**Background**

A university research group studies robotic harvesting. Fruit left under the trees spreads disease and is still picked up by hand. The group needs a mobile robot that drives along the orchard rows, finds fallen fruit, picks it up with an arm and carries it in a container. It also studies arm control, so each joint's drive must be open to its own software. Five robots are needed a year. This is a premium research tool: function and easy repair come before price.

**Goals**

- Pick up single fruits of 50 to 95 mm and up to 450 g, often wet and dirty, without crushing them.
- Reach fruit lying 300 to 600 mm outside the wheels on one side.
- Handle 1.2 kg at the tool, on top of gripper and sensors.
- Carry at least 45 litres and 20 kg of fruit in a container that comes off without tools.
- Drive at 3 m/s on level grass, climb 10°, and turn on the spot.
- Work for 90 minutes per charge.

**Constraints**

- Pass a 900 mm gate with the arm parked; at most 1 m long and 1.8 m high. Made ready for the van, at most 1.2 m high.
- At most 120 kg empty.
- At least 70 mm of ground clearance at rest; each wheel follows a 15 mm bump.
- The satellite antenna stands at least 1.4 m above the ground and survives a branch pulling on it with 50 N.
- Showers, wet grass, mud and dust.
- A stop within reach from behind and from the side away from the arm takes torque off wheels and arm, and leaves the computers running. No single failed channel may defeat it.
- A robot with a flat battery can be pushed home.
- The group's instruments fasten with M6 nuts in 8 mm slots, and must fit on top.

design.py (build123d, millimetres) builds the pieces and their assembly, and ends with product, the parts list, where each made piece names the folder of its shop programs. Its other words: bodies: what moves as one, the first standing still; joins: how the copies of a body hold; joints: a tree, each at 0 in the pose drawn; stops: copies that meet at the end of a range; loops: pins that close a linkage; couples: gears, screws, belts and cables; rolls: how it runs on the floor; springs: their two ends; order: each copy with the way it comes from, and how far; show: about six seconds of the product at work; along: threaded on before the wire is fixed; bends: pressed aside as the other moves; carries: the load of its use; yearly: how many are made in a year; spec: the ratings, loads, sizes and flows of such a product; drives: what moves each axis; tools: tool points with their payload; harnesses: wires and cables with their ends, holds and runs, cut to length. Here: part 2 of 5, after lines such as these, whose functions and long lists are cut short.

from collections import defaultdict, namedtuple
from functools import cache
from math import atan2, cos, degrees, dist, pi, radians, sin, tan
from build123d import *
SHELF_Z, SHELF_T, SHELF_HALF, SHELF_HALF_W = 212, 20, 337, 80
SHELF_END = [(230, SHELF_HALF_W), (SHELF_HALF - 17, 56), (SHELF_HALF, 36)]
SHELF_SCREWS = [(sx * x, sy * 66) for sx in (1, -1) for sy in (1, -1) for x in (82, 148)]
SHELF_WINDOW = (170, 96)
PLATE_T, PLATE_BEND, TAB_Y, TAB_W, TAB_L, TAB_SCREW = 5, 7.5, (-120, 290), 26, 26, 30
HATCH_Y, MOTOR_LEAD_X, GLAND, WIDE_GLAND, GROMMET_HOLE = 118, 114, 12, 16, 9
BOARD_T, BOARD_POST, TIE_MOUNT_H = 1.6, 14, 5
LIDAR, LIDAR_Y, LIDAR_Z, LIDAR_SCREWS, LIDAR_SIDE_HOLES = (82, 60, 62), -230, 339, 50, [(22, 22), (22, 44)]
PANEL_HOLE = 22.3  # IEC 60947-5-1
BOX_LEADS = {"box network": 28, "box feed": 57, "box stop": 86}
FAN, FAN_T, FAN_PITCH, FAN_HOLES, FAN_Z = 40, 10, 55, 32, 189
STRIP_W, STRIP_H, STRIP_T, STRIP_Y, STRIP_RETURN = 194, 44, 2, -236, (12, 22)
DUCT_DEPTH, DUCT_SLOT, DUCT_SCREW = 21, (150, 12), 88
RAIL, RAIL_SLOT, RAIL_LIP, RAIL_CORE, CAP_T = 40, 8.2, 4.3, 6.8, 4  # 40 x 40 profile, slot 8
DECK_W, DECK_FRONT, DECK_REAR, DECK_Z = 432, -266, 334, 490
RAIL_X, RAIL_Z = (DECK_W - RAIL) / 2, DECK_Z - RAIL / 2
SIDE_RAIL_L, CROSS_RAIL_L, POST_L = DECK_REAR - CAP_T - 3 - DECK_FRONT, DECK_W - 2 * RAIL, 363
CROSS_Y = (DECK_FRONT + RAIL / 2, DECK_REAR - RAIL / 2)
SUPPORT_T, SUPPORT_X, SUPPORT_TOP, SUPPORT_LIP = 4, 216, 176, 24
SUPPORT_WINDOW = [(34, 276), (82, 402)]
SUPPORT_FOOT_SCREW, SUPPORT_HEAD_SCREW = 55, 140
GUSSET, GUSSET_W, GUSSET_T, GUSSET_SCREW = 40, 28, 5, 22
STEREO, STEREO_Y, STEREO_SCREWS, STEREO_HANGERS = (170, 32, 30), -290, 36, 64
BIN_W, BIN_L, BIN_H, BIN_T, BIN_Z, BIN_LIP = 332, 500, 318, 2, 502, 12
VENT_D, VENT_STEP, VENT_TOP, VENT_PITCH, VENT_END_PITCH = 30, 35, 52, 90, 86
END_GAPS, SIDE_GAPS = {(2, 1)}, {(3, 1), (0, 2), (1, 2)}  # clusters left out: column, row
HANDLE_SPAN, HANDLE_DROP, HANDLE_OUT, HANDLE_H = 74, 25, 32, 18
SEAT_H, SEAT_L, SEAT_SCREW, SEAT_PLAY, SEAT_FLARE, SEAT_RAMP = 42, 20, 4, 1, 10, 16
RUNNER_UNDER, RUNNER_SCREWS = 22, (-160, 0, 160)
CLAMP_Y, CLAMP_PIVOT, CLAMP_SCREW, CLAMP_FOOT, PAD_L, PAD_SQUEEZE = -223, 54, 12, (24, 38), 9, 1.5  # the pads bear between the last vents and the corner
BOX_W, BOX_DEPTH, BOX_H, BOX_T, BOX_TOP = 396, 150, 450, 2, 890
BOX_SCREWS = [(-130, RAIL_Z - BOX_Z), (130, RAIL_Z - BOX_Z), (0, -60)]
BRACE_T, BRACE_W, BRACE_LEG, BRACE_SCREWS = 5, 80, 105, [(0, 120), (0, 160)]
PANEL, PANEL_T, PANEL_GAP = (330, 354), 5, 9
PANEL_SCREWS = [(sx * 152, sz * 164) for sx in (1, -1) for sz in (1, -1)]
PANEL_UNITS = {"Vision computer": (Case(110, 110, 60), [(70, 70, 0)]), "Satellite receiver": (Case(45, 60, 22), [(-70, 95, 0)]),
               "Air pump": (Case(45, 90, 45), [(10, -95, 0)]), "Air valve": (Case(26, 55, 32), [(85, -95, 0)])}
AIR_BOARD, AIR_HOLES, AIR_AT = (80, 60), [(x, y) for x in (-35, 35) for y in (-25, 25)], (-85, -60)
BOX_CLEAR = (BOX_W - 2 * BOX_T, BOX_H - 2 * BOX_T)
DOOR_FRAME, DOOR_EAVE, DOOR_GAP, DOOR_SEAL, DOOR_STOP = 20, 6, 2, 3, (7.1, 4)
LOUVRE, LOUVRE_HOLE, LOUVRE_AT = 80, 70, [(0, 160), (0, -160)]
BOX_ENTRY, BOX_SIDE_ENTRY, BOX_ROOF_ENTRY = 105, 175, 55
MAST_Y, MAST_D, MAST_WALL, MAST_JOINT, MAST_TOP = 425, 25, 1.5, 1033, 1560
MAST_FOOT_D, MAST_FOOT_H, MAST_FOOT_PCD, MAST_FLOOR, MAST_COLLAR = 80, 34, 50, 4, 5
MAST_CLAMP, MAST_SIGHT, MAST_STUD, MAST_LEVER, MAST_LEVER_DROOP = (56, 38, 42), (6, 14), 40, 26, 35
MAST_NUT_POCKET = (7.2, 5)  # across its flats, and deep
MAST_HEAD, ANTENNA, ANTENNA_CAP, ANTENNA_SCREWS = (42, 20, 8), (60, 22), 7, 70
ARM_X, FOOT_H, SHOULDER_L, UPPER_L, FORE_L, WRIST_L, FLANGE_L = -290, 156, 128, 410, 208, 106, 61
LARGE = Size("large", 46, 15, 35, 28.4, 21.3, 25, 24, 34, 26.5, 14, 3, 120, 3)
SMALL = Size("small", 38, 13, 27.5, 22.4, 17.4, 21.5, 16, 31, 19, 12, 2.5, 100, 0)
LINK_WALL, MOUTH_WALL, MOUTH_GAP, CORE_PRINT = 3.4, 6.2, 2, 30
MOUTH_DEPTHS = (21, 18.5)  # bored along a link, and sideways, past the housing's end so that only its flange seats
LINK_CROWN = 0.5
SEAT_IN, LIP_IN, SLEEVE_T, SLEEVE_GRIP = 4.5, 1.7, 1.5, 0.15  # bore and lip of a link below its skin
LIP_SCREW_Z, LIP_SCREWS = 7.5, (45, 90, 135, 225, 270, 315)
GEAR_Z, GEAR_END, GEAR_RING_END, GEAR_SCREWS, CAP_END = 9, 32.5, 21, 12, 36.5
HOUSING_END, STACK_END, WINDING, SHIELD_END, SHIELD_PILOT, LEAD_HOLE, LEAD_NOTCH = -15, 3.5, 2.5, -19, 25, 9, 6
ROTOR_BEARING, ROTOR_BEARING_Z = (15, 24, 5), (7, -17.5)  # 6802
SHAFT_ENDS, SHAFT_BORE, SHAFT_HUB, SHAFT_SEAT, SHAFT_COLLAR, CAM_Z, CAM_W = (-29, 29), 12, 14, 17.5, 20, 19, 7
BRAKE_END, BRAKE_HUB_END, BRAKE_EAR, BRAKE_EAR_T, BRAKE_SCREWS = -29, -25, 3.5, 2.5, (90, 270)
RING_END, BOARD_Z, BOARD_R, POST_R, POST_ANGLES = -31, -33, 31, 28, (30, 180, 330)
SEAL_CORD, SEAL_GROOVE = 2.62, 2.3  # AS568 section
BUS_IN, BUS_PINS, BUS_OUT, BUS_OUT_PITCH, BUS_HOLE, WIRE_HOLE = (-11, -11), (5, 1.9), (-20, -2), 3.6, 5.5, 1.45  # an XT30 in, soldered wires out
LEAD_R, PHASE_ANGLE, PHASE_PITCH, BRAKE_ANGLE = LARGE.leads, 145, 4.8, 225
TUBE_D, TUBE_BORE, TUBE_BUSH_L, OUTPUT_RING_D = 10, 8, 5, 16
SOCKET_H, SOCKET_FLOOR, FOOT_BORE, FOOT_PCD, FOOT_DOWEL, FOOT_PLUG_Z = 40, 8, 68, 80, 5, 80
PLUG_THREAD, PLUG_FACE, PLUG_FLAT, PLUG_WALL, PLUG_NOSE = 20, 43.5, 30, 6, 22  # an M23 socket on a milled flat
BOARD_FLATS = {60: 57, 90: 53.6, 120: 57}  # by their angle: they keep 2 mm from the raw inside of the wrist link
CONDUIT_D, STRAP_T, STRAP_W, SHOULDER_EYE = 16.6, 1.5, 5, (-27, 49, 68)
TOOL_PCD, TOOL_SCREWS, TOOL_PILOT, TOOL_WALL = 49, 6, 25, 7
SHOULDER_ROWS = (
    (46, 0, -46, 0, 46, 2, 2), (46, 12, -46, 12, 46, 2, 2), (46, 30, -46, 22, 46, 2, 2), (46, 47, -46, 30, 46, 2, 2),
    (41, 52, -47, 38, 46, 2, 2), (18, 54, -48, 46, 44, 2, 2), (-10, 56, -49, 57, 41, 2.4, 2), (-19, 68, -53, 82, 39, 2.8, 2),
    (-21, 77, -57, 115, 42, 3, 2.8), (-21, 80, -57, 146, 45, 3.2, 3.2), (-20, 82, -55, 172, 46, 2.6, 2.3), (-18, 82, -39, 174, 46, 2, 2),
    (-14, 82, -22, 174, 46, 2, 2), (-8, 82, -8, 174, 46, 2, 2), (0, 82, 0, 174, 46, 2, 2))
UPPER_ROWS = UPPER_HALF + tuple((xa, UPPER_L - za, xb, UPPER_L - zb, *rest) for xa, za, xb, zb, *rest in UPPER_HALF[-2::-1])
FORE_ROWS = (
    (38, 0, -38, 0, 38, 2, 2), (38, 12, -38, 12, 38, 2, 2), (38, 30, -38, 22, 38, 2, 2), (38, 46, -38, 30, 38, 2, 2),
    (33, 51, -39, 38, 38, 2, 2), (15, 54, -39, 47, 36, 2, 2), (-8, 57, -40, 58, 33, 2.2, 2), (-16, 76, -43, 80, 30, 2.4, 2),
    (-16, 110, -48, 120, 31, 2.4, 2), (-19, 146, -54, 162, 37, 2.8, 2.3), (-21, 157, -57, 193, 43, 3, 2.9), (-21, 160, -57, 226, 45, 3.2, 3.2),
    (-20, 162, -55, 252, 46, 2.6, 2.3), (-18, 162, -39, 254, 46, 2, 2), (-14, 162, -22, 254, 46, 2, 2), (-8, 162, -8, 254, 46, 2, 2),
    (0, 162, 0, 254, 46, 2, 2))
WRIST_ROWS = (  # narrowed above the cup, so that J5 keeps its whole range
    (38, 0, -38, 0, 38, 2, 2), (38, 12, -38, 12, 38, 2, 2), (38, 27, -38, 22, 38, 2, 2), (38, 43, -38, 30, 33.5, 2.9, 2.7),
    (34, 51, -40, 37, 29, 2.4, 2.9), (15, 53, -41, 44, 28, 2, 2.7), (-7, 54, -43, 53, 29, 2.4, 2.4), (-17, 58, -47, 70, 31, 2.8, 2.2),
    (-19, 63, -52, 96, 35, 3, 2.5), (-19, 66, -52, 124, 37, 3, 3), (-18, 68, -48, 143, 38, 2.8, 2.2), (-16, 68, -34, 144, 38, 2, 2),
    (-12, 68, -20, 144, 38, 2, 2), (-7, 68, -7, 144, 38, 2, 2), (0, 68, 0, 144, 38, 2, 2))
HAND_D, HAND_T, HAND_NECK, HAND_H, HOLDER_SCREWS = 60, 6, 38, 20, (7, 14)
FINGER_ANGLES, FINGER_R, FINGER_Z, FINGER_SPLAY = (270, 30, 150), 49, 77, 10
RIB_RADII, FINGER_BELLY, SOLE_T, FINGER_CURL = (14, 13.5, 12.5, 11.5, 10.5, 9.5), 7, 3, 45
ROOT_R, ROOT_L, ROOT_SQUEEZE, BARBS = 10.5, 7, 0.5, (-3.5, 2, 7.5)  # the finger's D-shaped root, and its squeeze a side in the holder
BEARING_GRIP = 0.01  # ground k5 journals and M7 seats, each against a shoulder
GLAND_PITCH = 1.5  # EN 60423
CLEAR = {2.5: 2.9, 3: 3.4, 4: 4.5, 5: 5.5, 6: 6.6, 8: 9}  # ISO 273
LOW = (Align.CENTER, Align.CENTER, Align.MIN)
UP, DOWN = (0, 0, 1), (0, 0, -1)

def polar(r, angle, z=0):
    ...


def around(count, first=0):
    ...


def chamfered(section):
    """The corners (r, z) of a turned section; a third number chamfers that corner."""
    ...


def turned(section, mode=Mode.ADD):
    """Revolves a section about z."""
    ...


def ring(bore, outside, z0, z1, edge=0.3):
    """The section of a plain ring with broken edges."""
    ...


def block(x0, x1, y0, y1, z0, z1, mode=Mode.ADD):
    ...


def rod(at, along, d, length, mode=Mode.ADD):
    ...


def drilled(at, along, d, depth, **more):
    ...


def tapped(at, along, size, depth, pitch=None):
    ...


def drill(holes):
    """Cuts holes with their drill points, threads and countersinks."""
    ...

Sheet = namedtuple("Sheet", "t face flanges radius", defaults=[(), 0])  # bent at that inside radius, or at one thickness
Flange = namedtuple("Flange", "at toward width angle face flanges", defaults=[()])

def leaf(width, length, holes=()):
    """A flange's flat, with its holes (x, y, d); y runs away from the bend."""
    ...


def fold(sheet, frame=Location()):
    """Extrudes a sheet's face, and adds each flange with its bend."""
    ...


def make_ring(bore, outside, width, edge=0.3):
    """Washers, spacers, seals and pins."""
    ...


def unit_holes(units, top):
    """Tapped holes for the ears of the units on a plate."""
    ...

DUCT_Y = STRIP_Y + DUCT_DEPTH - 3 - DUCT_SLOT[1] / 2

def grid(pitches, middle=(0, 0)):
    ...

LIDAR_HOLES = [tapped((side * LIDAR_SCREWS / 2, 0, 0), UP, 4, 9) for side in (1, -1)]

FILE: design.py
def make_lidar():
    wide, deep, high = LIDAR
    with BuildPart() as lidar:
        Box(*LIDAR, align=LOW)
        chamfer(lidar.edges().filter_by(Axis.X).group_by(Axis.Z)[-1].sort_by(Axis.Y)[0], 10)
        fillet(lidar.edges().filter_by(Axis.Z).group_by(Axis.Y)[-1], 4)
        block(4 - wide / 2, wide / 2 - 4, -deep / 2, 14 - deep / 2, 20, high, Mode.SUBTRACT)
        rod((wide / 2, 12, high - 10), (1, 0, 0), 12, 3)
        for side in (1, -1):
            for y, z in LIDAR_SIDE_HOLES:
                rod((side * wide / 2, y, z), (-side, 0, 0), 4, 4, Mode.SUBTRACT)
        drill(LIDAR_HOLES)
    return lidar.part


def make_lidar_window():
    wide, deep, high = LIDAR
    with BuildPart() as window:
        block(4 - wide / 2, wide / 2 - 4, -deep / 2, 14 - deep / 2, 20, high)
        chamfer(window.edges().filter_by(Axis.X).group_by(Axis.Z)[-1].sort_by(Axis.Y)[0], 4)
    return window.part


def make_panel_unit(kind):
    """A stop button, rotary switch or socket for a 22 mm hole."""
    heads = {"stop": [(15, 8), (9, 8), (9, 18), (20, 18), (20, 30, 5), (0, 30)], "switch": [(15, 8, 2), (0, 8)], "socket": [(15, 6, 1), (9, 6), (9, 1), (0, 1)]}
    with BuildPart() as unit:
        turned([(0, -32), (10, -32), (10, -14), (11, -14), (11, 0), (15, 0), *heads[kind]])
        if kind == "switch":
            block(-3, 3, -13, 13, 8, 22)
    return unit.part


FAN_SPOTS = [(k * FAN_PITCH, 0) for k in (-1, 0, 1)]
FAN_SCREWS = [(x + side * FAN_HOLES / 2, side * FAN_HOLES / 2) for x, _ in FAN_SPOTS for side in (1, -1)]


def fan_strip_sheet():
    with BuildSketch() as strip:
        Rectangle(STRIP_W, STRIP_H)
        for spots, d in ((FAN_SPOTS, FAN - 4), (FAN_SCREWS, CLEAR[3])):
            with Locations(*spots):
                Circle(d / 2, mode=Mode.SUBTRACT)
    returns = [Flange((side * STRIP_W / 2, (STRIP_RETURN[0] - STRIP_H) / 2), 90 - 90 * side, STRIP_RETURN[0], -90, leaf(*STRIP_RETURN)) for side in (1, -1)]
    return Sheet(STRIP_T, strip.sketch, returns)


def make_fan_strip():
    with BuildPart() as strip:
        fold(fan_strip_sheet())
    return strip.part


def make_fan_duct():
    """Turns the fans' air up through the main plate; z points forward."""
    with BuildPart() as duct:
        top, middle = SHELF_Z - FAN_Z, STRIP_Y - DUCT_Y
        block(-STRIP_W / 2, STRIP_W / 2, -STRIP_H / 2, top, -DUCT_DEPTH, 0)
        block(-DUCT_SLOT[0] / 2, DUCT_SLOT[0] / 2, 3 - STRIP_H / 2, top, middle - DUCT_SLOT[1] / 2, middle + DUCT_SLOT[1] / 2, Mode.SUBTRACT)
        for spots, d in ((FAN_SPOTS, FAN - 4), (FAN_SCREWS, 2.3)):
            with Locations(*spots):
                Hole(d / 2, 10)
        for side in (1, -1):
            rod((side * DUCT_SCREW, top, middle), (0, -1, 0), 2.8, 14, Mode.SUBTRACT)
            rod((side * (DUCT_SLOT[0] / 2 - 4), 0, middle), (0, -1, 0), 4, STRIP_H, Mode.SUBTRACT)  # drain
    return duct.part


@cache
def make_fan():
    with BuildPart() as fan:
        with BuildSketch():
            RectangleRounded(FAN, FAN, 3)
            Circle(FAN / 2 - 2, mode=Mode.SUBTRACT)
            Circle(14)
            Circle(12.5, mode=Mode.SUBTRACT)
            Circle(8)
            for angle in (45, -45):
                Rectangle(FAN - 3, 1.5, rotation=angle)
            with GridLocations(FAN_HOLES, FAN_HOLES, 2, 2):
                Circle(CLEAR[3] / 2, mode=Mode.SUBTRACT)
        extrude(amount=FAN_T)
    return fan.part


# ======== Shelf and deck ========
def shelf_sheet():
    end = [(x, -y) for x, y in SHELF_END] + SHELF_END[::-1]
    with BuildSketch() as outline:
        Polygon(*end, *[(-x, -y) for x, y in end], align=None)
        fillet(outline.vertices(), 4)
        RectangleRounded(*SHELF_WINDOW, 30, mode=Mode.SUBTRACT)
    return Sheet(SHELF_T, outline.sketch)


FOOT_BOLTS = [polar(FOOT_PCD / 2, a) for a in around(4, 45)]
FOOT_PIN = polar(FOOT_PCD / 2, 0)
SUPPORT_FEET = [(sx * RAIL_X, sy * SUPPORT_FOOT_SCREW) for sx in (1, -1) for sy in (1, -1)]
SHELF_CORNER, SHELF_FACET = (Vector(SHELF_END[1]) + SHELF_END[2]) / 2, (Vector(SHELF_END[2]) - SHELF_END[1]).normalized()
SHELF_HOLES = [*[tapped((x, y, SHELF_T), DOWN, 6, 15.5) for x, y in SHELF_SCREWS + SUPPORT_FEET],
               *[drilled((ARM_X + x, y, SHELF_T), DOWN, CLEAR[6], SHELF_T + 0.5) for x, y, _ in FOOT_BOLTS],
               *[tapped((sx * SHELF_CORNER.X, sy * SHELF_CORNER.Y, SHELF_T / 2), (sx * SHELF_FACET.Y, -sy * SHELF_FACET.X, 0), 6, 9) for sx, sy in grid((2, 2))],
               drilled((ARM_X + FOOT_PIN[0], 0, SHELF_T), DOWN, FOOT_DOWEL - 0.2, 10.5, ream=FOOT_DOWEL)]


def make_shelf():
    with BuildPart() as shelf:
        fold(shelf_sheet())
        drill(SHELF_HOLES)
    return shelf.part


def support_sheet():
    low, high = SHELF_Z + 2 * SUPPORT_T, DECK_Z - RAIL - 2 * SUPPORT_T
    edge = [(SHELF_HALF_W, low), (SHELF_HALF_W, low + 12), (SUPPORT_TOP, high - 12), (SUPPORT_TOP, high)]
    with BuildSketch() as window:
        Polygon(*SUPPORT_WINDOW, *[(-y, z) for y, z in SUPPORT_WINDOW[::-1]], align=None)
        fillet(window.vertices(), 14)
    with BuildSketch() as web:
        Polygon(*edge, *[(-y, z) for y, z in edge[::-1]], align=None)
        add(window.sketch, mode=Mode.SUBTRACT)
    reach = SUPPORT_X - 2 * SUPPORT_T - RAIL_X
    return Sheet(SUPPORT_T, web.sketch, [Flange((0, z), toward, 2 * half, 90, leaf(2 * half, SUPPORT_LIP, [(side * screw, reach, CLEAR[6]) for side in (1, -1)]))
                                         for z, toward, half, screw in ((low, 270, SHELF_HALF_W, SUPPORT_FOOT_SCREW), (high, 90, SUPPORT_TOP, SUPPORT_HEAD_SCREW))])


@cache
def make_support():
    with BuildPart() as support:
        fold(support_sheet())
    return support.part


def rail_section():
    half, slot = RAIL / 2, RAIL_SLOT / 2
    groove = [(half + 1, slot), (half - RAIL_LIP, slot), (half - RAIL_LIP, 10), (12.5, 10), (7.6, 5.1)]
    with BuildSketch() as section:
        RectangleRounded(RAIL, RAIL, 3)
        with PolarLocations(0, 4):
            Polygon(*groove, *[(x, -y) for x, y in groove[::-1]], align=None, mode=Mode.SUBTRACT)
        with GridLocations(30, 30, 2, 2):
            Circle(2.75, mode=Mode.SUBTRACT)
        Circle(RAIL_CORE / 2, mode=Mode.SUBTRACT)
    return section.sketch


CAP_HOLES = [{**tapped((0, 0, z), along, 8, 12), "d": RAIL_CORE} for z, along in ((0, UP), (SIDE_RAIL_L, DOWN))]
SIDE_RAIL_HOLES = CAP_HOLES + [drilled((RAIL / 2, 0, y - DECK_FRONT), (-1, 0, 0), 6, RAIL) for y in CROSS_Y]  # for the key of the core screws
POST_HOLES = [{**tapped((0, 0, 0), UP, 8, 20), "d": RAIL_CORE}]
CROSS_RAIL_HOLES = POST_HOLES + [{**POST_HOLES[0], "at": (0, 0, CROSS_RAIL_L), "along": DOWN}, drilled((RAIL / 2, 0, CROSS_RAIL_L / 2), (-1, 0, 0), 6, RAIL)]


def rail(length, holes):
    with BuildPart() as bar:
        extrude(rail_section(), length)
        drill(holes)
    return bar.part


@cache
def make_side_rail():
    return rail(SIDE_RAIL_L, SIDE_RAIL_HOLES)


@cache
def make_cross_rail():
    return rail(CROSS_RAIL_L, CROSS_RAIL_HOLES)


def make_post():
    return rail(POST_L, POST_HOLES)


@cache
def make_rail_cap():
    with BuildPart() as cap:
        with BuildSketch():
            RectangleRounded(RAIL, RAIL, 3)
        extrude(amount=CAP_T)
        chamfer(cap.edges().group_by(Axis.Z)[-1], 1)
        with Locations((0, 0, CAP_T)):
            CounterBoreHole(CLEAR[8] / 2, 7.5, CAP_T / 2)
    return cap.part


GUSSET_HOLES = [drilled((GUSSET_SCREW, GUSSET_T, 0), (0, -1, 0), CLEAR[6], GUSSET_T + 1), drilled((GUSSET_T, GUSSET_SCREW, 0), (-1, 0, 0), CLEAR[6], GUSSET_T + 1)]


@cache
def make_gusset():
    """A corner bracket whose tabs lie in both rails' slots, so that the rail under the rear box can't turn."""
    with BuildPart() as gusset:
        with BuildSketch():
            Polygon((0, 0), (GUSSET, 0), (GUSSET, GUSSET_T), (GUSSET_T, GUSSET), (0, GUSSET), align=None)
        extrude(amount=GUSSET_W / 2, both=True)
        block(GUSSET_T, GUSSET, GUSSET_T, GUSSET, 3 - GUSSET_W / 2, GUSSET_W / 2 - 3, Mode.SUBTRACT)
        block(GUSSET - 8, GUSSET, -3, 0, -4, 4)
        block(-3, 0, GUSSET - 8, GUSSET, -4, 4)
        drill(GUSSET_HOLES)
    return gusset.part


STEREO_DROP = 2 + STEREO[2] / 2
STEREO_HOLES = [tapped((side * STEREO_SCREWS / 2, STEREO[1], 0), (0, -1, 0), 3, 6) for side in (1, -1)]


def make_stereo_camera():
    with BuildPart() as camera:
        with BuildSketch(Plane.XZ):
            RectangleRounded(STEREO[0], STEREO[2], 10)
        extrude(amount=-STEREO[1])
        fillet(camera.edges().group_by(Axis.Y)[0], 2)
        for side in (1, -1):
            rod((side * 60, 0, 0), (0, 1, 0), 20, 2, Mode.SUBTRACT)
            rod((side * 60, 0.5, 0), (0, 1, 0), 10, 2)
        with BuildSketch(Plane.XZ), Locations((38, 0)):
            SlotOverall(10, 4)  # the window of its pilot light
        extrude(amount=-1, mode=Mode.SUBTRACT)
        drill(STEREO_HOLES)
    return camera.part


def stereo_bracket_sheet():
    """An angle behind the camera."""
    t, slot = 2, CROSS_Y[0] - STEREO_Y - STEREO[1]
    return Sheet(t, leaf(84, 20, [(side * STEREO_HANGERS / 2, slot - 2 * t, CLEAR[6]) for side in (1, -1)]),
                 [Flange((0, 0), 270, 84, -90, leaf(84, 22, [(side * STEREO_SCREWS / 2, STEREO_DROP - 2 * t, CLEAR[3]) for side in (1, -1)]))])


def make_stereo_bracket():
    with BuildPart() as bracket:
        fold(stereo_bracket_sheet())
    return bracket.part


# ======== Bin ========
def vents(columns, pitch, gaps, hand=1):
    """Middles of a wall's holes: two side by side, and one under the second."""
    return [(hand * ((column - (columns - 1) / 2) * pitch + dx * VENT_STEP / 2), BIN_H - VENT_TOP - row * VENT_PITCH - dy * VENT_STEP)
            for column in range(columns) for row in range(3) if (column, row) not in gaps for dx, dy in ((-1, 0), (1, 0), (1, 1))]


def bin_end_sheet():
    handle = [(side * HANDLE_SPAN / 2, BIN_H - HANDLE_DROP, CLEAR[5]) for side in (1, -1)]
    return Sheet(BIN_T, leaf(BIN_W, BIN_H, [(x, y, VENT_D) for x, y in vents(3, VENT_END_PITCH, END_GAPS)] + handle))


def bin_side_sheet():
    long, high = BIN_L - 2 * BIN_T, BIN_H - 2 * BIN_T
    return Sheet(BIN_T, leaf(long, high, [(x, y, VENT_D) for x, y in vents(5, VENT_PITCH, SIDE_GAPS)]), [Flange((0, high), 90, long, -90, leaf(long, BIN_LIP))])


def bin_floor_sheet():
    with BuildSketch() as floor:
        Rectangle(BIN_W - 2 * BIN_T, BIN_L - 2 * BIN_T)
        with GridLocations(VENT_PITCH, VENT_PITCH, 3, 5):
            Circle(5, mode=Mode.SUBTRACT)  # drains
    return Sheet(BIN_T, floor.sketch)


@cache
def make_bin_end():
    with BuildPart() as wall:
        fold(bin_end_sheet())
    return wall.part


@cache
def make_bin_side():
    with BuildPart() as wall:
        fold(bin_side_sheet())
    return wall.part


def make_bin_floor():
    with BuildPart() as floor:
        fold(bin_floor_sheet())
    return floor.part


HANDLE_HOLES = [tapped((side * HANDLE_SPAN / 2, 0, 0), UP, 5, 10) for side in (1, -1)]


@cache
def make_handle():
    with BuildPart() as handle:
        with BuildSketch(Plane.XZ) as bow:
            Rectangle(HANDLE_SPAN + 12, HANDLE_OUT, align=(Align.CENTER, Align.MIN))
            Rectangle(HANDLE_SPAN - 12, HANDLE_OUT - 9, align=(Align.CENTER, Align.MIN), mode=Mode.SUBTRACT)
            fillet(bow.vertices().filter_by(lambda v: v.Y > 1), 5)
        extrude(amount=HANDLE_H / 2, both=True)
        drill(HANDLE_HOLES)
    return handle.part


@cache
def make_bin_seat(hand):
    """Funnels in a corner of the bin, which lies at its origin; x points outward, y toward the bin's end."""
    with BuildPart() as seat:
        out, floor, mouth = RAIL_X - BIN_W / 2, BIN_Z - DECK_Z, SEAT_PLAY + SEAT_FLARE
        with BuildSketch(Plane.XZ.offset(-mouth - 3)):
            Polygon((-RUNNER_UNDER, 0), (out + 9, 0), (out + 9, 8), (out - 6, 14), (mouth + 3, SEAT_H), (mouth, SEAT_H), (SEAT_PLAY, floor + 6), (SEAT_PLAY, floor),
                    (-RUNNER_UNDER, floor), align=None)
        extrude(amount=SEAT_L + mouth + 3)
        with BuildSketch(Plane.YZ.offset(-SEAT_FLARE)):
            Polygon((SEAT_PLAY, floor), (mouth + 3, floor), (mouth + 3, floor + SEAT_RAMP), (mouth, floor + SEAT_RAMP), (SEAT_PLAY, floor + 1), align=None)
        extrude(amount=SEAT_FLARE + mouth)
        with Locations((out, -BIN_L / 2 - CLAMP_Y)):  # room for the clamp's foot
            Box(CLAMP_FOOT[0] + 2, CLAMP_FOOT[1] + 2, SEAT_H, align=LOW, mode=Mode.SUBTRACT)
        with Locations((out, SEAT_SCREW, SEAT_H)):
            CounterBoreHole(CLEAR[6] / 2, 6.5, SEAT_H - 6)
        if hand < 0:
            mirror(about=Plane.XZ, mode=Mode.REPLACE)
    return seat.part


def runner_sheet():
    """Carries the bin's edge from seat to seat, with an ear over the rail for each screw; x points outward from the rail's slot."""
    with BuildSketch() as runner:
        with Locations((BIN_W / 2 - RUNNER_UNDER - RAIL_X, 0)):
            Rectangle(RAIL_X - BIN_W / 2 + RUNNER_UNDER - 13, BIN_L - 2 * SEAT_L - 1, align=(Align.MIN, Align.CENTER))
        with Locations(*[(0, y) for y in RUNNER_SCREWS]):
            RectangleRounded(RAIL - 2, 36, 4)
    return Sheet(BIN_Z - DECK_Z, runner.sketch)


RUNNER_HOLES = [drilled((0, y, BIN_Z - DECK_Z), DOWN, CLEAR[6], BIN_Z - DECK_Z + 1) for y in RUNNER_SCREWS]


@cache
def make_runner():
    with BuildPart() as runner:
        fold(runner_sheet())
        drill(RUNNER_HOLES)
    return runner.part


@cache
def make_clamp_base():
    """An over-centre side clamp; x points away from the bin."""
    with BuildPart() as base:
        with BuildSketch(Plane.XZ) as cheek:
            Polygon((-12, 0), (12, 0), (6, CLAMP_PIVOT + 7), (-6, CLAMP_PIVOT + 7), align=None)
            fillet(cheek.vertices().group_by(Axis.Y)[-1], 5)
        extrude(amount=5, both=True)
        block(-12, 12, -3.1, 3.1, 3, 2 * CLAMP_PIVOT, Mode.SUBTRACT)
        Box(*CLAMP_FOOT, 3, align=LOW)
        with GridLocations(0, 2 * CLAMP_SCREW, 1, 2):
            Hole(CLEAR[6] / 2)
        rod((0, -6, CLAMP_PIVOT), (0, 1, 0), 5, 12)
    return base.part


CLAMP_REACH, CLAMP_DROOP, CLAMP_HANDLE = RAIL_X - BIN_W / 2, 41, (40, 68)
PAD_SEAT = PAD_L - PAD_SQUEEZE - CLAMP_REACH


@cache
def make_clamp_lever():
    with BuildPart() as lever:
        with BuildSketch(Plane.XZ):
            SlotCenterPoint((-5, 0), (0, 0), 12)
            SlotCenterPoint(polar(CLAMP_HANDLE[0] / 2 - 2.5, -CLAMP_DROOP)[:2], (0, 0), 10)
            Circle(2.55, mode=Mode.SUBTRACT)
        extrude(amount=3, both=True)
        rod((PAD_SEAT, 0, 0), (1, 0, 0), 5, 10)
        rod((PAD_SEAT, 0, 0), (1, 0, 0), 12, 2)
    return lever.part


@cache
def make_clamp_grip():
    with BuildPart() as grip:
        turned([(0, CLAMP_HANDLE[0]), (5.5, CLAMP_HANDLE[0], 1), (4, CLAMP_HANDLE[1], 2), (0, CLAMP_HANDLE[1])])
    return grip.part


# ======== Rear box and mast ========
MAST_SCREWS = [polar(MAST_FOOT_PCD / 2, a) for a in around(4, 45)]


def rear_box_sheet():
    """Front, roof and floor, seen from behind: y is up, and they fold toward the door."""
    high, deep, bend = BOX_H - 4 * BOX_T, BOX_DEPTH - 2 * BOX_T, 2 * BOX_T
    with BuildSketch() as front:
        Rectangle(BOX_W, high)
        for spots, d in ((BOX_SCREWS + BRACE_SCREWS, CLEAR[6]), (PANEL_SCREWS, CLEAR[5])):
            with Locations(*spots):
                Circle(d / 2, mode=Mode.SUBTRACT)
    roof = [(x, MAST_Y - DECK_REAR - bend + y, 4) for x, y, _ in MAST_SCREWS] + [(-BOX_ROOF_ENTRY, BOX_ENTRY - bend, GROMMET_HOLE)]
    floor = [(x, BOX_ENTRY - bend, GLAND + 0.5) for x in BOX_LEADS.values()]
    return Sheet(BOX_T, front.sketch, [Flange(polar(high / 2, a)[:2], a, BOX_W, 90, leaf(BOX_W, deep, holes)) for a, holes in ((90, roof), (270, floor))])


def make_rear_box():
    with BuildPart() as box:
        fold(rear_box_sheet())
    return box.part


def box_side_sheet():
    """Its hole takes the conduit low on the right, or, turned over, the second stop button high on the left."""
    with BuildSketch() as side:
        add(leaf(BOX_CLEAR[1], BOX_DEPTH - BOX_T, [(BOX_SIDE_ENTRY, BOX_ENTRY - BOX_T, PANEL_HOLE)]))
        fillet(side.vertices().group_by(Axis.Y)[0], BOX_T)
    return Sheet(BOX_T, side.sketch)


@cache
def make_box_side():
    with BuildPart() as side:
        fold(box_side_sheet())
    return side.part


BRACE_Z = BOX_H / 2 - BOX_T - BRACE_T - PLATE_BEND


def roof_brace_sheet():
    """An angle inside the box that leads the mast's load into the post."""
    mast = [(x, MAST_Y - DECK_REAR - BOX_T - BRACE_T - PLATE_BEND + y, 4) for x, y, _ in MAST_SCREWS]
    leg = leaf(BRACE_W, BRACE_LEG, [(x, y - BRACE_Z + BRACE_LEG, CLEAR[6]) for x, y in BRACE_SCREWS])
    return Sheet(BRACE_T, leg, [Flange((0, BRACE_LEG), 90, BRACE_W, 90, leaf(BRACE_W, BRACE_LEG, mast))], PLATE_BEND)


def make_roof_brace():
    with BuildPart() as brace:
        fold(roof_brace_sheet())
    return brace.part


DOOR = [size - 2 * DOOR_GAP for size in BOX_CLEAR]
DOORWAY = [size - 2 * DOOR_FRAME for size in BOX_CLEAR]
DOOR_PITCH = [size - DOOR_FRAME + 2 for size in BOX_CLEAR]
DOOR_SCREWS = grid(DOOR_PITCH) + grid((DOOR_PITCH[0] / 3, DOOR_PITCH[1])) + grid((DOOR_PITCH[0], DOOR_PITCH[1] / 3))


def door_rim(size, corner, hole):
    """The face of the door's frame, or of its gasket."""
    with BuildSketch() as rim:
        RectangleRounded(*size, corner)
        RectangleRounded(*DOORWAY, 8, mode=Mode.SUBTRACT)
        with Locations(*DOOR_SCREWS):
            Circle(hole / 2, mode=Mode.SUBTRACT)
    return rim.sketch


def door_frame_sheet():
    return Sheet(BOX_T, door_rim(BOX_CLEAR, 0.5, DOOR_STOP[0]))


def door_seal_sheet():
    """At its free size: the door squeezes it by a third, down to the standoffs."""
    return Sheet(DOOR_SEAL, door_rim(DOOR, 4, DOOR_STOP[0] + 0.4))


def box_door_sheet():
    """It stands back under the roof's edge, clear of the walls all round."""
    with BuildSketch() as door:
        RectangleRounded(*DOOR, 4)
        with Locations(*LOUVRE_AT):
            RectangleRounded(LOUVRE_HOLE, LOUVRE_HOLE, 1, mode=Mode.SUBTRACT)
        for spots, d in ((DOOR_SCREWS, CLEAR[4] + 0.5), ([hole["at"] for hole in HANDLE_HOLES], CLEAR[5])):
            with Locations(*spots):
                Circle(d / 2, mode=Mode.SUBTRACT)
    return Sheet(BOX_T, door.sketch)


def make_door_frame():
    with BuildPart() as frame:
        fold(door_frame_sheet())
    return frame.part


def make_door_seal():
    with BuildPart() as seal:
        fold(door_seal_sheet())
    return seal.part


@cache
def make_louvre():
    """Its slats shed the rain outward; y is up, and z points out of the door."""
    with BuildPart() as louvre:
        half = LOUVRE_HOLE / 2 - 0.1
        with BuildSketch():
            RectangleRounded(LOUVRE, LOUVRE, 4)
        extrude(amount=6)
        with BuildSketch():
            RectangleRounded(2 * half, 2 * half, 2)
            Rectangle(2 * half - 3, 2 * half - 3, mode=Mode.SUBTRACT)
        extrude(amount=-8)
        with BuildSketch(Plane.YZ), GridLocations(8, 0, 7, 1):
            Polygon((0, 0), (5, 0), (-1, 6), (-6, 6), align=None)
        extrude(amount=half - 3, both=True, mode=Mode.SUBTRACT)
        with BuildSketch(Plane.XZ):
            Polygon((half, -BOX_T), (half, -7), (half + 0.7, -BOX_T), align=None)
            mirror(about=Plane.YZ)
        extrude(amount=10, both=True)
    return louvre.part


def make_box_door():
    with BuildPart() as door:
        fold(box_door_sheet())
    return door.part


def box_panel_sheet():
    with BuildSketch() as panel:
        RectangleRounded(*PANEL, 6)
        with Locations(*BOX_SCREWS[2:], *BRACE_SCREWS):
            Circle(7, mode=Mode.SUBTRACT)
    return Sheet(PANEL_T, panel.sketch)


BOX_PANEL_HOLES = [*unit_holes(PANEL_UNITS, PANEL_T), *[tapped((x, y, PANEL_T), DOWN, 5, PANEL_T + 2) for x, y in PANEL_SCREWS],
                   *[drilled((AIR_AT[0] + x, AIR_AT[1] + y, PANEL_T), DOWN, 4.2, PANEL_T + 1) for x, y in AIR_HOLES]]


def make_box_panel():
    with BuildPart() as panel:
        fold(box_panel_sheet())
        drill(BOX_PANEL_HOLES)
    return panel.part


MAST_BORE = MAST_D + 0.3
LOWER_MAST_L, UPPER_MAST_L = MAST_JOINT - BOX_TOP - MAST_FLOOR, MAST_TOP - MAST_JOINT


def make_mast_foot():
    with BuildPart() as foot:
        r, neck = MAST_FOOT_D / 2, MAST_D / 2 + 6
        with BuildSketch(Plane.XZ):
            with BuildLine():
                Polyline((neck, MAST_FOOT_H), (MAST_BORE / 2 + 1, MAST_FOOT_H), (MAST_BORE / 2, MAST_FOOT_H - 1), (MAST_BORE / 2, MAST_FLOOR), (0, MAST_FLOOR), (0, 0), (r, 0), (r, 8))
                RadiusArc((r, 8), (neck, MAST_FOOT_H - MAST_COLLAR), 24)
                Line((neck, MAST_FOOT_H - MAST_COLLAR), (neck, MAST_FOOT_H))
            make_face()
        revolve(axis=Axis.Z)
        for at in MAST_SCREWS:
            rod(at, UP, 2.8, 12.5, Mode.SUBTRACT)
    return foot.part


def mast_tube(length):
    with BuildPart() as tube:
        turned(ring(MAST_D - 2 * MAST_WALL, MAST_D, 0, length, 0))
    return tube.part


def make_lower_mast():
    return mast_tube(LOWER_MAST_L)


def make_upper_mast():
    return mast_tube(UPPER_MAST_L)


MAST_CLAMP_SCREWS = [(MAST_D / 2 + 8, side * MAST_CLAMP[2] / 4) for side in (1, -1)]


def make_mast_clamp():
    """A slit block that couples the two tubes; two holes in its front show that both are home, and a pocket in its back keeps the lever's nut from turning."""
    with BuildPart() as clamp:
        with BuildSketch():
            RectangleRounded(*MAST_CLAMP[:2], 3)
            Circle(MAST_D / 2 + 0.05, mode=Mode.SUBTRACT)
        extrude(amount=MAST_CLAMP[2] / 2, both=True)
        chamfer(clamp.edges().filter_by(GeomType.CIRCLE).filter_by(lambda e: e.radius > 10), 0.8)
        block(0, MAST_CLAMP[0], -1, 1, -MAST_CLAMP[2], MAST_CLAMP[2], Mode.SUBTRACT)
        for x, z in MAST_CLAMP_SCREWS:
            rod((x, -MAST_CLAMP[1] / 2, z), (0, 1, 0), CLEAR[4], MAST_CLAMP[1], Mode.SUBTRACT)
        with BuildSketch(Plane.XZ.offset(-MAST_CLAMP[1] / 2)), Locations(MAST_CLAMP_SCREWS[0]):
            RegularPolygon(MAST_NUT_POCKET[0] / 2, 6, major_radius=False)
        extrude(amount=MAST_NUT_POCKET[1], mode=Mode.SUBTRACT)
        for side in (1, -1):
            rod((0, 0, side * MAST_SIGHT[1]), (0, -1, 0), MAST_SIGHT[0], MAST_CLAMP[1], Mode.SUBTRACT)
    return clamp.part


def make_mast_lever():
    """The clamp's upper screw, which frees the upper mast by hand; its stud points to -z."""
    with BuildPart() as lever:
        turned([(0, -MAST_STUD), (2, -MAST_STUD, 0.4), (2, 0), (4, 0), (4, 4), (5.5, 4), (5.5, 14, 1.5), (0, 14)])
        with BuildSketch(Plane.XY.offset(8)):
            SlotCenterPoint((MAST_LEVER / 2, 0), (0, 0), 7)
        extrude(amount=4)
    return lever.part


def make_mast_head():
    with BuildPart() as head:
        d, long, plate = MAST_HEAD
        turned([(MAST_BORE / 2, -long, 1), (d / 2 - 2, -long, 1), (d / 2, 0), (MAST_BORE / 2, 0)])
        with BuildSketch():
            RectangleRounded(ANTENNA_SCREWS + 10, ANTENNA[0] - 4, 18)
            with GridLocations(ANTENNA_SCREWS, 0, 2, 1):
                Circle(1.15, mode=Mode.SUBTRACT)
        extrude(amount=plate)
    return head.part

def make_antenna():
    with BuildPart() as antenna:
        with BuildSketch():
            RectangleRounded(ANTENNA[0], ANTENNA[0], 16)
        extrude(amount=ANTENNA[1] - ANTENNA_CAP)
        chamfer(antenna.edges().group_by(Axis.Z)[-1], 1)
        with BuildSketch():
            RectangleRounded(ANTENNA[0] - 5, ANTENNA[0] - 5, 13.5)
        extrude(amount=ANTENNA[1])
        fillet(antenna.edges().group_by(Axis.Z)[-1], 4)
        with BuildSketch():
            SlotCenterToCenter(ANTENNA_SCREWS, 11)
            with GridLocations(ANTENNA_SCREWS, 0, 2, 1):
                Circle(CLEAR[3] / 2, mode=Mode.SUBTRACT)
        extrude(amount=3)
    return antenna.part


# ======== Arm: actuators ========
def lip_holes(size, z, depth):
    """The tapped holes for a link's radial screws."""
    return [tapped(polar(size.r - SEAT_IN, a, z), polar(-1, a), 3, depth) for a in LIP_SCREWS]


def gear_circles(size):
    """Screw circles of the reducer's fixed ring and of its output ring."""
    return (size.gear + size.ring) / 2, (size.ring + size.flex) / 2 + 0.1


def housing_section(size):
    seat, bearing, front = size.r - SEAT_IN - 0.02, ROTOR_BEARING[1] / 2 - BEARING_GRIP / 2, ROTOR_BEARING_Z[0]
    pilot, stop = [(SHIELD_PILOT, HOUSING_END, 0.3)], front + ROTOR_BEARING[2]
    if size.stator < SHIELD_PILOT:
        pilot = [(size.stator, HOUSING_END + 2, 0.3), (SHIELD_PILOT, HOUSING_END + 2), *pilot]
    seats = [(size.gear, GEAR_Z, 0.5), (size.flex - 1.02, GEAR_Z), (size.flex - 1.02, GEAR_Z + 1.5, 0.3), (bearing + 3, GEAR_Z + 1.5), (bearing + 3, stop + 1.5, 0.5),
             (bearing - 1.5, stop + 1.5), (bearing - 1.5, stop), (bearing, stop), (bearing, front, 0.3), (size.stator - 1, front), (size.stator - 1, STACK_END),
             (size.stator, STACK_END), *pilot, (seat, HOUSING_END, 0.5)]
    return [(seat, -MOUTH_GAP), (seat + 2.5, -MOUTH_GAP), (seat + 2.5, -0.3), (size.gear, -0.3), *[(r, z - size.back, *edge) for r, z, *edge in seats]]


def housing_holes(size):
    return [*lip_holes(size, -LIP_SCREW_Z, 6.5),
            *[tapped(polar(gear_circles(size)[0], a, GEAR_Z - size.back), DOWN, size.screw, 5.5) for a in around(GEAR_SCREWS)],
            *[tapped(polar(POST_R, a, HOUSING_END - size.back), UP, 2.5, 7) for a in POST_ANGLES]]


@cache
def make_housing(size):
    with BuildPart() as housing:
        turned(housing_section(size))
        if size.leads > size.stator:  # a notch lets the motor's leads out past the brake
            with BuildSketch(Plane.XY.offset(HOUSING_END - size.back)):
                SlotCenterPoint(polar(size.stator - 2, PHASE_ANGLE)[:2], polar(size.leads, PHASE_ANGLE)[:2], LEAD_HOLE)
            extrude(amount=LEAD_NOTCH, mode=Mode.SUBTRACT)
        drill(housing_holes(size))
    return housing.part


def output_cap_section(size):
    seat, bore, hub, roof, groove = size.r - SEAT_IN - 0.02, size.gear + 0.8, TUBE_D / 2, GEAR_RING_END + 4 - size.back, size.gear + SEAL_GROOVE
    return [(seat + 2.5, 0.3), (seat + 2.5, MOUTH_GAP), (seat, MOUTH_GAP), (seat, 13, 0.5), (bore + 1.7, 13), (bore + 1.7, roof + 3, 1), (size.ring + 2, roof + 3),
            (size.ring + 2, CAP_END, 1), (hub + 3, CAP_END), (hub + 3, CAP_END + 1, 0.3), (hub, CAP_END + 1), (hub, GEAR_END), (size.ring - 0.08, GEAR_END),
            (size.ring - 0.08, roof, 0.5), (bore, roof), (bore, 3), (groove, 3), (groove, 0.3, 0.5)]


def output_cap_holes(size):
    return [*lip_holes(size, LIP_SCREW_Z, 7),
            *[drilled(polar(gear_circles(size)[1], a, CAP_END), DOWN, CLEAR[size.screw], CAP_END - GEAR_END + 0.5) for a in around(GEAR_SCREWS)]]


@cache
def make_output_cap(size):
    with BuildPart() as cap:
        turned(output_cap_section(size))
        drill(output_cap_holes(size))
    return cap.part


def shield_section(size):
    return [(10.5, SHIELD_END), (size.shield, SHIELD_END, 0.5), (size.shield, HOUSING_END), (SHIELD_PILOT - 0.02, HOUSING_END),
            (SHIELD_PILOT - 0.02, HOUSING_END + 1.5, 0.3), (ROTOR_BEARING[1] / 2, HOUSING_END + 1.5, 0.3),
            (ROTOR_BEARING[1] / 2, ROTOR_BEARING_Z[1] - 0.6), (10.5, ROTOR_BEARING_Z[1] - 0.6)]


def shield_holes(size):
    return [*[drilled(polar(POST_R, a, SHIELD_END), UP, CLEAR[2.5], 7) for a in POST_ANGLES],
            *[tapped(polar(size.brake + BRAKE_EAR, a, SHIELD_END), UP, 2.5, 8) for a in BRAKE_SCREWS],
            drilled(polar(size.leads, PHASE_ANGLE, SHIELD_END), UP, LEAD_HOLE, 8)]


@cache
def make_end_shield(size):
    with BuildPart() as shield:
        turned(shield_section(size))
        drill(shield_holes(size))
    return shield.part


def rotor_shaft_section():
    """Brake hub, bearings, magnets and wave generator each stop on a shoulder."""
    hub, journal, seat, (front, rear) = SHAFT_HUB / 2 + 0.01, (ROTOR_BEARING[0] + BEARING_GRIP) / 2, SHAFT_SEAT / 2, ROTOR_BEARING_Z
    shoulder = rear + ROTOR_BEARING[2]
    return [(SHAFT_BORE / 2, SHAFT_ENDS[0]), (hub, SHAFT_ENDS[0], 0.3), (hub, SHIELD_END), (journal, SHIELD_END), (journal, shoulder), (seat, shoulder, 0.3), (seat, STACK_END),
            (SHAFT_COLLAR / 2, STACK_END), (SHAFT_COLLAR / 2, front - 1.5), (seat, front - 1.5), (seat, front), (journal, front), (journal, CAM_Z), (hub, CAM_Z),
            (hub, SHAFT_ENDS[1], 0.3), (SHAFT_BORE / 2, SHAFT_ENDS[1])]


@cache
def make_rotor_shaft():
    with BuildPart() as shaft:
        turned(rotor_shaft_section())
    return shaft.part


def cable_tube_section(size):
    """Pressed into the cap until it is flush; its other end runs in the bush of the rotor shaft."""
    tip, top, shank, seat = RING_END - size.back, CAP_END + 1, TUBE_D / 2 - 0.02, TUBE_D / 2 + 0.015
    return [(TUBE_BORE / 2, tip), (shank - 0.2, tip), (shank, tip + 1), (shank, GEAR_END - 1), (seat, GEAR_END), (seat, top), (TUBE_BORE / 2, top)]


@cache
def make_cable_tube(size):
    with BuildPart() as tube:
        turned(cable_tube_section(size))
    return tube.part


@cache
def make_joint_stator(size):
    with BuildPart() as stator:
        bore, rear = 2 * size.stator - 17, STACK_END - size.stack
        turned(ring(bore, 2 * size.stator - 0.05, rear, STACK_END))
        turned(ring(bore + 2, 2 * size.stator - 3, rear - WINDING, STACK_END + WINDING, 1))
    return stator.part


@cache
def make_joint_rotor(size):
    with BuildPart() as rotor:
        turned(ring(SHAFT_SEAT - 0.04, 2 * size.stator - 18, STACK_END - size.stack, STACK_END))
    return rotor.part


def make_joint_seal(size):
    groove = 2 * (size.gear + SEAL_GROOVE)
    return make_ring(groove - 2 * SEAL_CORD, groove, SEAL_CORD, 0.5)


@cache
def make_output_bearing(size):
    """The fixed ring of the reducer's crossed-roller bearing."""
    with BuildPart() as bearing:
        turned([(size.ring, GEAR_Z + 2), (size.gear, GEAR_Z + 2), (size.gear, GEAR_RING_END, 0.3), (size.ring, GEAR_RING_END),
                (size.ring, GEAR_Z + 8), (size.ring + 0.8, GEAR_Z + 7), (size.ring, GEAR_Z + 6)])
        with PolarLocations(gear_circles(size)[0], GEAR_SCREWS):
            Hole(CLEAR[size.screw] / 2)
    return bearing.part


@cache
def make_flexspline(size):
    with BuildPart() as hat:
        mouth = GEAR_END + size.back - 2
        turned([(size.flex - 1, GEAR_Z, 0.3), (size.gear, GEAR_Z), (size.gear, GEAR_Z + 2), (size.flex, GEAR_Z + 2), (size.flex, mouth), (size.flex - 1, mouth)])
        with PolarLocations(gear_circles(size)[0], GEAR_SCREWS):
            Hole(CLEAR[size.screw] / 2)
    return hat.part


def circular_spline_holes(size):
    return [tapped(polar(gear_circles(size)[1], a, GEAR_END), DOWN, size.screw, 7) for a in around(GEAR_SCREWS)]


@cache
def make_circular_spline(size):
    with BuildPart() as spline:
        r, z = size.ring - 0.1, GEAR_Z - size.back
        turned([(size.flex + 0.2, z + 2.5), (r, z + 2.5), (r, z + 6), (r + 0.8, z + 7), (r, z + 8), (r, GEAR_END, 0.3), (size.flex + 0.2, GEAR_END)])
        drill(circular_spline_holes(size))
    return spline.part


@cache
def make_wave_generator(size):
    with BuildPart() as cam:
        mouth = GEAR_END + size.back - 2
        turned(ring(SHAFT_HUB, 2 * size.flex - 2.2, mouth - CAM_W, mouth))
        turned(ring(SHAFT_HUB, 21, CAM_Z, mouth - 1))
    return cam.part


@cache
def make_brake(size):
    with BuildPart() as brake:
        lugs = [polar(size.brake + BRAKE_EAR, a)[:2] for a in BRAKE_SCREWS]
        with BuildSketch(Plane.XY.offset(SHIELD_END)):
            SlotCenterPoint((0, 0), lugs[0], 2 * BRAKE_EAR)
            with Locations(*lugs):
                Circle(CLEAR[2.5] / 2, mode=Mode.SUBTRACT)
        extrude(amount=-BRAKE_EAR_T)
        turned(ring(0, 2 * size.brake, BRAKE_END, SHIELD_END, 0))
        rod(polar(size.leads - 2, BRAKE_ANGLE, SHIELD_END), DOWN, 9, 2)
        turned(ring(0, 19, BRAKE_END, SHIELD_END, 0), Mode.SUBTRACT)
        turned(ring(0, 2 * size.brake - 3, SHIELD_END - 2.6, SHIELD_END - 1.2, 0), Mode.SUBTRACT)
    return brake.part


@cache
def make_brake_disc(size):
    with BuildPart() as disc:
        turned(ring(SHAFT_HUB, 18.4, BRAKE_HUB_END, SHIELD_END))
        turned(ring(16, 2 * size.brake - 4, SHIELD_END - 2.5, SHIELD_END - 1.3, 0))
    return disc.part


@cache
def make_motor_ring():
    """An optical code disc, so that the output's ring is the only magnet over the board; its hub stops on the brake's."""
    with BuildPart() as disc:
        bore, back = SHAFT_HUB / 2 + 0.03, BRAKE_END - 0.4
        turned([(bore, SHAFT_ENDS[0]), (8.4, SHAFT_ENDS[0]), (8.4, RING_END), (13, RING_END), (13, back), (9.2, back), (9.2, BRAKE_HUB_END), (bore, BRAKE_HUB_END, 0.3)])
    return disc.part


@cache
def make_board_post(stud):
    """A hexagon spacer; its stud points to -z."""
    with BuildPart() as post:
        with BuildSketch():
            RegularPolygon(2.25, 6, major_radius=False)
        extrude(amount=SHIELD_END - BOARD_Z)
        rod((0, 0, 0), DOWN, 2.5, stud)
        rod((0, 0, SHIELD_END - BOARD_Z), DOWN, 2.5, 7, Mode.SUBTRACT)
    return post.part


@cache
def make_round_board():
    """The outline that the drives and the controller share."""
    with BuildPart() as board:
        with BuildSketch():
            Circle(BOARD_R)
            for angle, across in BOARD_FLATS.items():
                Rectangle(across, 3 * BOARD_R, rotation=angle, mode=Mode.INTERSECT)
            with Locations(*[polar(POST_R, a) for a in POST_ANGLES]):
                Circle(1.35, mode=Mode.SUBTRACT)
        extrude(amount=BOARD_T)
    return board.part


@cache
def make_drive_board():
    """The bus leaves its back, and is glued into the middle hole on its way into the cable tube, so that no twist reaches the solder."""
    with BuildPart() as board:
        add(make_round_board())
        Hole(BUS_HOLE / 2)
        for at, pitch, d in ((BUS_IN, *BUS_PINS), (BUS_OUT, BUS_OUT_PITCH, WIRE_HOLE)):
            with Locations(at), GridLocations(0, pitch, 1, 2):
                Hole(d / 2)
        with PolarLocations(LEAD_R, 1, PHASE_ANGLE), GridLocations(0, PHASE_PITCH, 1, 3):
            Hole(WIRE_HOLE / 2)
    return board.part


# ======== Arm: foot, links and sleeves ========
FOOT_SOCKET_SECTION = [(0, 0), (LARGE.r, 0, 0.5), (LARGE.r, SOCKET_H, 0.3), (FOOT_BORE / 2, SOCKET_H, 0.5), (FOOT_BORE / 2, SOCKET_FLOOR), (0, SOCKET_FLOOR)]
FOOT_SOCKET_HOLES = [*[drilled(at, UP, CLEAR[6], SOCKET_H + 1) for at in FOOT_BOLTS], drilled(FOOT_PIN, UP, FOOT_DOWEL + 0.2, 8),
                     *[tapped(polar(POST_R, a), UP, 2.5, SOCKET_FLOOR + 1) for a in POST_ANGLES]]


def make_foot_socket():
    """The bottom of the foot, which comes off with the controller in it."""
    with BuildPart() as socket:
        turned(FOOT_SOCKET_SECTION)
        drill(FOOT_SOCKET_HOLES)
    return socket.part


def mouth_holes(size, mouth):
    """The countersunk holes in a link's lip; the mouth's z points into the link."""
    return [drilled(mouth.from_local_coords(polar(size.r - LIP_IN, a, LIP_SCREW_Z)), mouth.from_local_coords(polar(-1, a)) - mouth.origin,
                    CLEAR[3], 4, countersink=7.1) for a in LIP_SCREWS]


FOOT_TUBE_SECTION = [(FOOT_BORE / 2 - 2, SOCKET_H - 3), (FOOT_BORE / 2 - 0.03, SOCKET_H - 3, 0.5), (FOOT_BORE / 2 - 0.03, SOCKET_H), (LARGE.r, SOCKET_H, 0.3),
                     (LARGE.r, FOOT_H - LARGE.lip), (LARGE.r - LIP_IN, FOOT_H - LARGE.lip), (LARGE.r - LIP_IN, FOOT_H - MOUTH_GAP),
                     (LARGE.r - SEAT_IN, FOOT_H - MOUTH_GAP, 0.5), (LARGE.r - SEAT_IN, FOOT_PLUG_Z + 18), (PLUG_FACE - PLUG_WALL, FOOT_PLUG_Z + 14),
                     (PLUG_FACE - PLUG_WALL, SOCKET_H + 17), (FOOT_BORE / 2 - 2, SOCKET_H + 17)]
FOOT_TUBE_HOLES = [*mouth_holes(LARGE, Plane((0, 0, FOOT_H), (1, 0, 0), DOWN)), *[tapped((x, y, SOCKET_H), UP, 6, 12) for x, y, _ in FOOT_BOLTS],
                   tapped((0, PLUG_FACE, FOOT_PLUG_Z), (0, -1, 0), PLUG_THREAD, 10, GLAND_PITCH)]


def make_foot_tube():
    with BuildPart() as tube:
        turned(FOOT_TUBE_SECTION)
        block(-LARGE.r, LARGE.r, PLUG_FACE, LARGE.r + 1, FOOT_PLUG_Z - PLUG_FLAT / 2, FOOT_PLUG_Z + PLUG_FLAT / 2, Mode.SUBTRACT)  # the seat of the socket's O-ring
        drill(FOOT_TUBE_HOLES)
    return tube.part


@cache
def skin_net(rows, points=20, steps=3):
    """Sections of a link's skin, blended smoothly from its rows (a cubic B-spline)."""
    rings = []
    for xa, za, xb, zb, half, full_in, full_back in rows:
        middle, across, section = Vector(xa + xb, 0, za + zb) / 2, Vector(xa - xb, 0, za - zb) / 2, []
        for angle in around(points):
            c, s, _ = polar(1, angle)
            full = full_in if c > 0 else full_back
            crown = across.normalized() * c * LINK_CROWN * (full - 2) * (angle % 180 == 0)  # draft
            section.append(middle + crown + (across * c + Vector(0, half * s, 0)) * (abs(c) ** full + abs(s) ** full) ** (-1 / full))
        rings.append(section)
    rings = [[a * 2 - b for a, b in zip(rings[0], rings[1])], *rings, [a * 2 - b for a, b in zip(rings[-1], rings[-2])]]
    net = []
    for k in range((len(rows) - 1) * steps + 1):
        i = min(k // steps, len(rows) - 2)
        t = k / steps - i
        w = [(1 - t) ** 3, 3 * t ** 3 - 6 * t * t + 4, -3 * t ** 3 + 3 * t * t + 3 * t + 1, t ** 3]
        net.append([(a * w[0] + b * w[1] + c * w[2] + d * w[3]) / 6 for a, b, c, d in zip(*rings[i:i + 4])])
    return net


def lofted(net):
    """A loft through closed sections, each of two splines that meet square to the parting plane y = 0."""
    def half(points):
        ways = [Vector(0, sign * (8 * near.Y - far.Y) / 6, 0) for sign, near, far in ((1, points[1], points[2]), (-1, points[-2], points[-3]))]
        return Edge.make_spline(points, ways, parameters=list(range(len(points))), scale=False)

    middle = len(net[0]) // 2
    halves = [half(section[:middle + 1]) for section in net], [half(section[middle:] + section[:1]) for section in net]
    sides = [Shell.make_loft([Wire(edge) for edge in edges]).face() for edges in halves]
    return Solid(Shell(sides + [Face(Wire([edges[end] for edges in halves])) for end in (0, -1)]))


@cache
def link_skin(rows):
    return lofted(skin_net(rows))


@cache
def link_core(rows, mouths):
    """The room in a link: one wall under the skin, thicker at the mouths, and running on out of both."""
    net, room = skin_net(rows), []
    for i, section in enumerate(net):
        thick = min(max((8 - min(i, len(net) - 1 - i)) / 4, 0), 1)
        wall = LINK_WALL + (MOUTH_WALL - LINK_WALL) * thick * thick * (3 - 2 * thick)
        before, after = net[max(i - 1, 0)], net[min(i + 1, len(net) - 1)]
        room.append([p - (section[(j + 1) % len(section)] - section[j - 1]).cross(after[j] - before[j]).normalized() * wall for j, p in enumerate(section)])
    first, last = ([[p - mouth_plane(mouth).z_dir * CORE_PRINT * share for p in section] for share in (0.1, 0.25, 0.45, 0.7, 1)]
                   for mouth, section in zip(mouths, (room[0], room[-1])))
    return lofted(first[::-1] + room + last)


Mouth = namedtuple("Mouth", "size z sideways")
SHOULDER = (SHOULDER_ROWS, (Mouth(LARGE, 0, False), Mouth(LARGE, SHOULDER_L, True)))
UPPER_ARM = (UPPER_ROWS, (Mouth(LARGE, 0, True), Mouth(LARGE, UPPER_L, True)))
FOREARM = (FORE_ROWS, (Mouth(SMALL, 0, False), Mouth(LARGE, FORE_L, True)))
WRIST_LINK = (WRIST_ROWS, (Mouth(SMALL, 0, False), Mouth(SMALL, WRIST_L, True)))


def mouth_plane(mouth):
    return Plane((0, 0, mouth.z), UP, (-1, 0, 0)) if mouth.sideways else Plane.XY


def cast_link(rows, mouths):
    """A hollow casting; each mouth is faced, bored for its actuator and stepped down for the sleeve."""
    with BuildPart() as link:
        add(link_skin(rows))
        add(link_core(rows, mouths), mode=Mode.SUBTRACT)
        for mouth in mouths:
            size, plane = mouth.size, mouth_plane(mouth)
            seat, lip, depth = size.r - SEAT_IN, size.r - LIP_IN, MOUTH_DEPTHS[mouth.sideways]
            with BuildSketch(Plane(plane.location * Rot(0, 0, 10) * Rot(90, 0, 0))):
                Polygon(*chamfered([(0, -1), (size.r + 4, -1), (size.r + 4, size.lip), (lip, size.lip), (lip, MOUTH_GAP),
                                    (seat, MOUTH_GAP, 0.5), (seat, depth), (0, depth)]), align=None)
            revolve(axis=Axis(plane.origin, plane.z_dir), mode=Mode.SUBTRACT)
            drill(mouth_holes(size, plane))
    return link.part


def make_shoulder():
    return cast_link(*SHOULDER)


def make_upper_arm():
    return cast_link(*UPPER_ARM)


def make_forearm():
    return cast_link(*FOREARM)


@cache
def make_wrist_link():
    return cast_link(*WRIST_LINK)


def make_shoulder_strap():
    """It goes round the shoulder's neck, with an eye for the conduit."""
    skin, (x, y, z) = link_skin(SHOULDER_ROWS), SHOULDER_EYE
    neck = section(skin, Plane.XY, z).face()
    with BuildPart() as strap:
        with BuildSketch(Plane.XY.offset(z)):
            rim = [neck.outer_wire() @ (k / 24) for k in range(24)]
            with BuildLine():
                Spline(*[tuple(p + (p - neck.center()).normalized() * 2 * STRAP_T)[:2] for p in rim], periodic=True)
            make_face()
            with Locations((x, y)):
                Circle(CONDUIT_D / 2 + STRAP_T)
                Circle(CONDUIT_D / 2, mode=Mode.SUBTRACT)
        extrude(amount=STRAP_W / 2, both=True)
        add(skin, mode=Mode.SUBTRACT)
    return strap.part


@cache
def make_sleeve(size):
    """A slit band that springs onto the fixed link's lip, clears the turning one, and is captive between their shoulders."""
    with BuildPart() as sleeve:
        grip, clear, half = size.r - LIP_IN - SLEEVE_GRIP, size.r - LIP_IN + 0.3, size.lip - 0.4
        turned([(grip, -half), (grip + SLEEVE_T, -half, 0.4), (grip + SLEEVE_T, half, 0.3), (clear, half), (clear, -1), (grip, -MOUTH_GAP)])
        block(0, size.r, -0.3, 0.3, -size.lip, size.lip, Mode.SUBTRACT)
    return sleeve.part


TOOL_FLANGE_SECTION = [(SMALL.r - SEAT_IN, MOUTH_GAP, 0.5), (SMALL.r - LIP_IN, MOUTH_GAP), (SMALL.r - LIP_IN, SMALL.lip), (SMALL.r, SMALL.lip),
                       (SMALL.r, FLANGE_L, 6), (TOOL_PILOT / 2, FLANGE_L, 0.5), (TOOL_PILOT / 2, FLANGE_L - 4), (0, FLANGE_L - 4),
                       (0, FLANGE_L - TOOL_WALL), (SMALL.r - SEAT_IN, FLANGE_L - TOOL_WALL)]
TOOL_FLANGE_HOLES = [*mouth_holes(SMALL, Plane.XY), *[tapped(polar(TOOL_PCD / 2, a, FLANGE_L), DOWN, 4, TOOL_WALL + 1.5) for a in around(TOOL_SCREWS)]]


def make_tool_flange():
    with BuildPart() as flange:
        turned(TOOL_FLANGE_SECTION)
        drill(TOOL_FLANGE_HOLES)
    return flange.part


def make_round_socket(thread, length, collar, nose, high):
    """A screw-in panel socket; its thread points to -z."""
    with BuildPart() as socket:
        turned([(0, -length), (thread / 2, -length, 0.5), (thread / 2, 0), (collar / 2, 0), (collar / 2, 3), (nose / 2, 3), (nose / 2, high), (0, high)])
    return socket.part


# ======== Hand ========
GRIPPER_HUB_SECTION = [(0, 5), (8, 5), (8, -3), (TOOL_PILOT / 2 - 0.02, -3, 0.5), (TOOL_PILOT / 2 - 0.02, 0), (HAND_D / 2, 0, 0.3), (HAND_D / 2, HAND_T, 0.5),
                       (HAND_NECK / 2, HAND_T), (HAND_NECK / 2, HAND_H, 0.5), (0, HAND_H)]
GRIPPER_HUB_HOLES = [*[drilled(polar(TOOL_PCD / 2, a, HAND_T), DOWN, CLEAR[4], HAND_T + 1) for a in around(TOOL_SCREWS)],
                     *[tapped(polar(r, a, HAND_H), DOWN, 3, 7.5) for a in FINGER_ANGLES for r in HOLDER_SCREWS]]
FINGER_SEAT = Pos(FINGER_R, 0, FINGER_Z) * Rot(0, FINGER_SPLAY, 0)


def make_gripper_hub():
    with BuildPart() as hub:
        turned(GRIPPER_HUB_SECTION)
        drill(GRIPPER_HUB_HOLES)
    return hub.part


def finger_root(inset=0):
    """The section of a finger's root, or of the pocket that squeezes it."""
    r = ROOT_R - inset
    with BuildSketch() as root:
        with BuildLine():
            Polyline((0, r), (inset - FINGER_BELLY, r), (inset - FINGER_BELLY, -r), (0, -r))
            ThreePointArc((0, -r), (r, 0), (0, r))
        make_face()
    return root.sketch
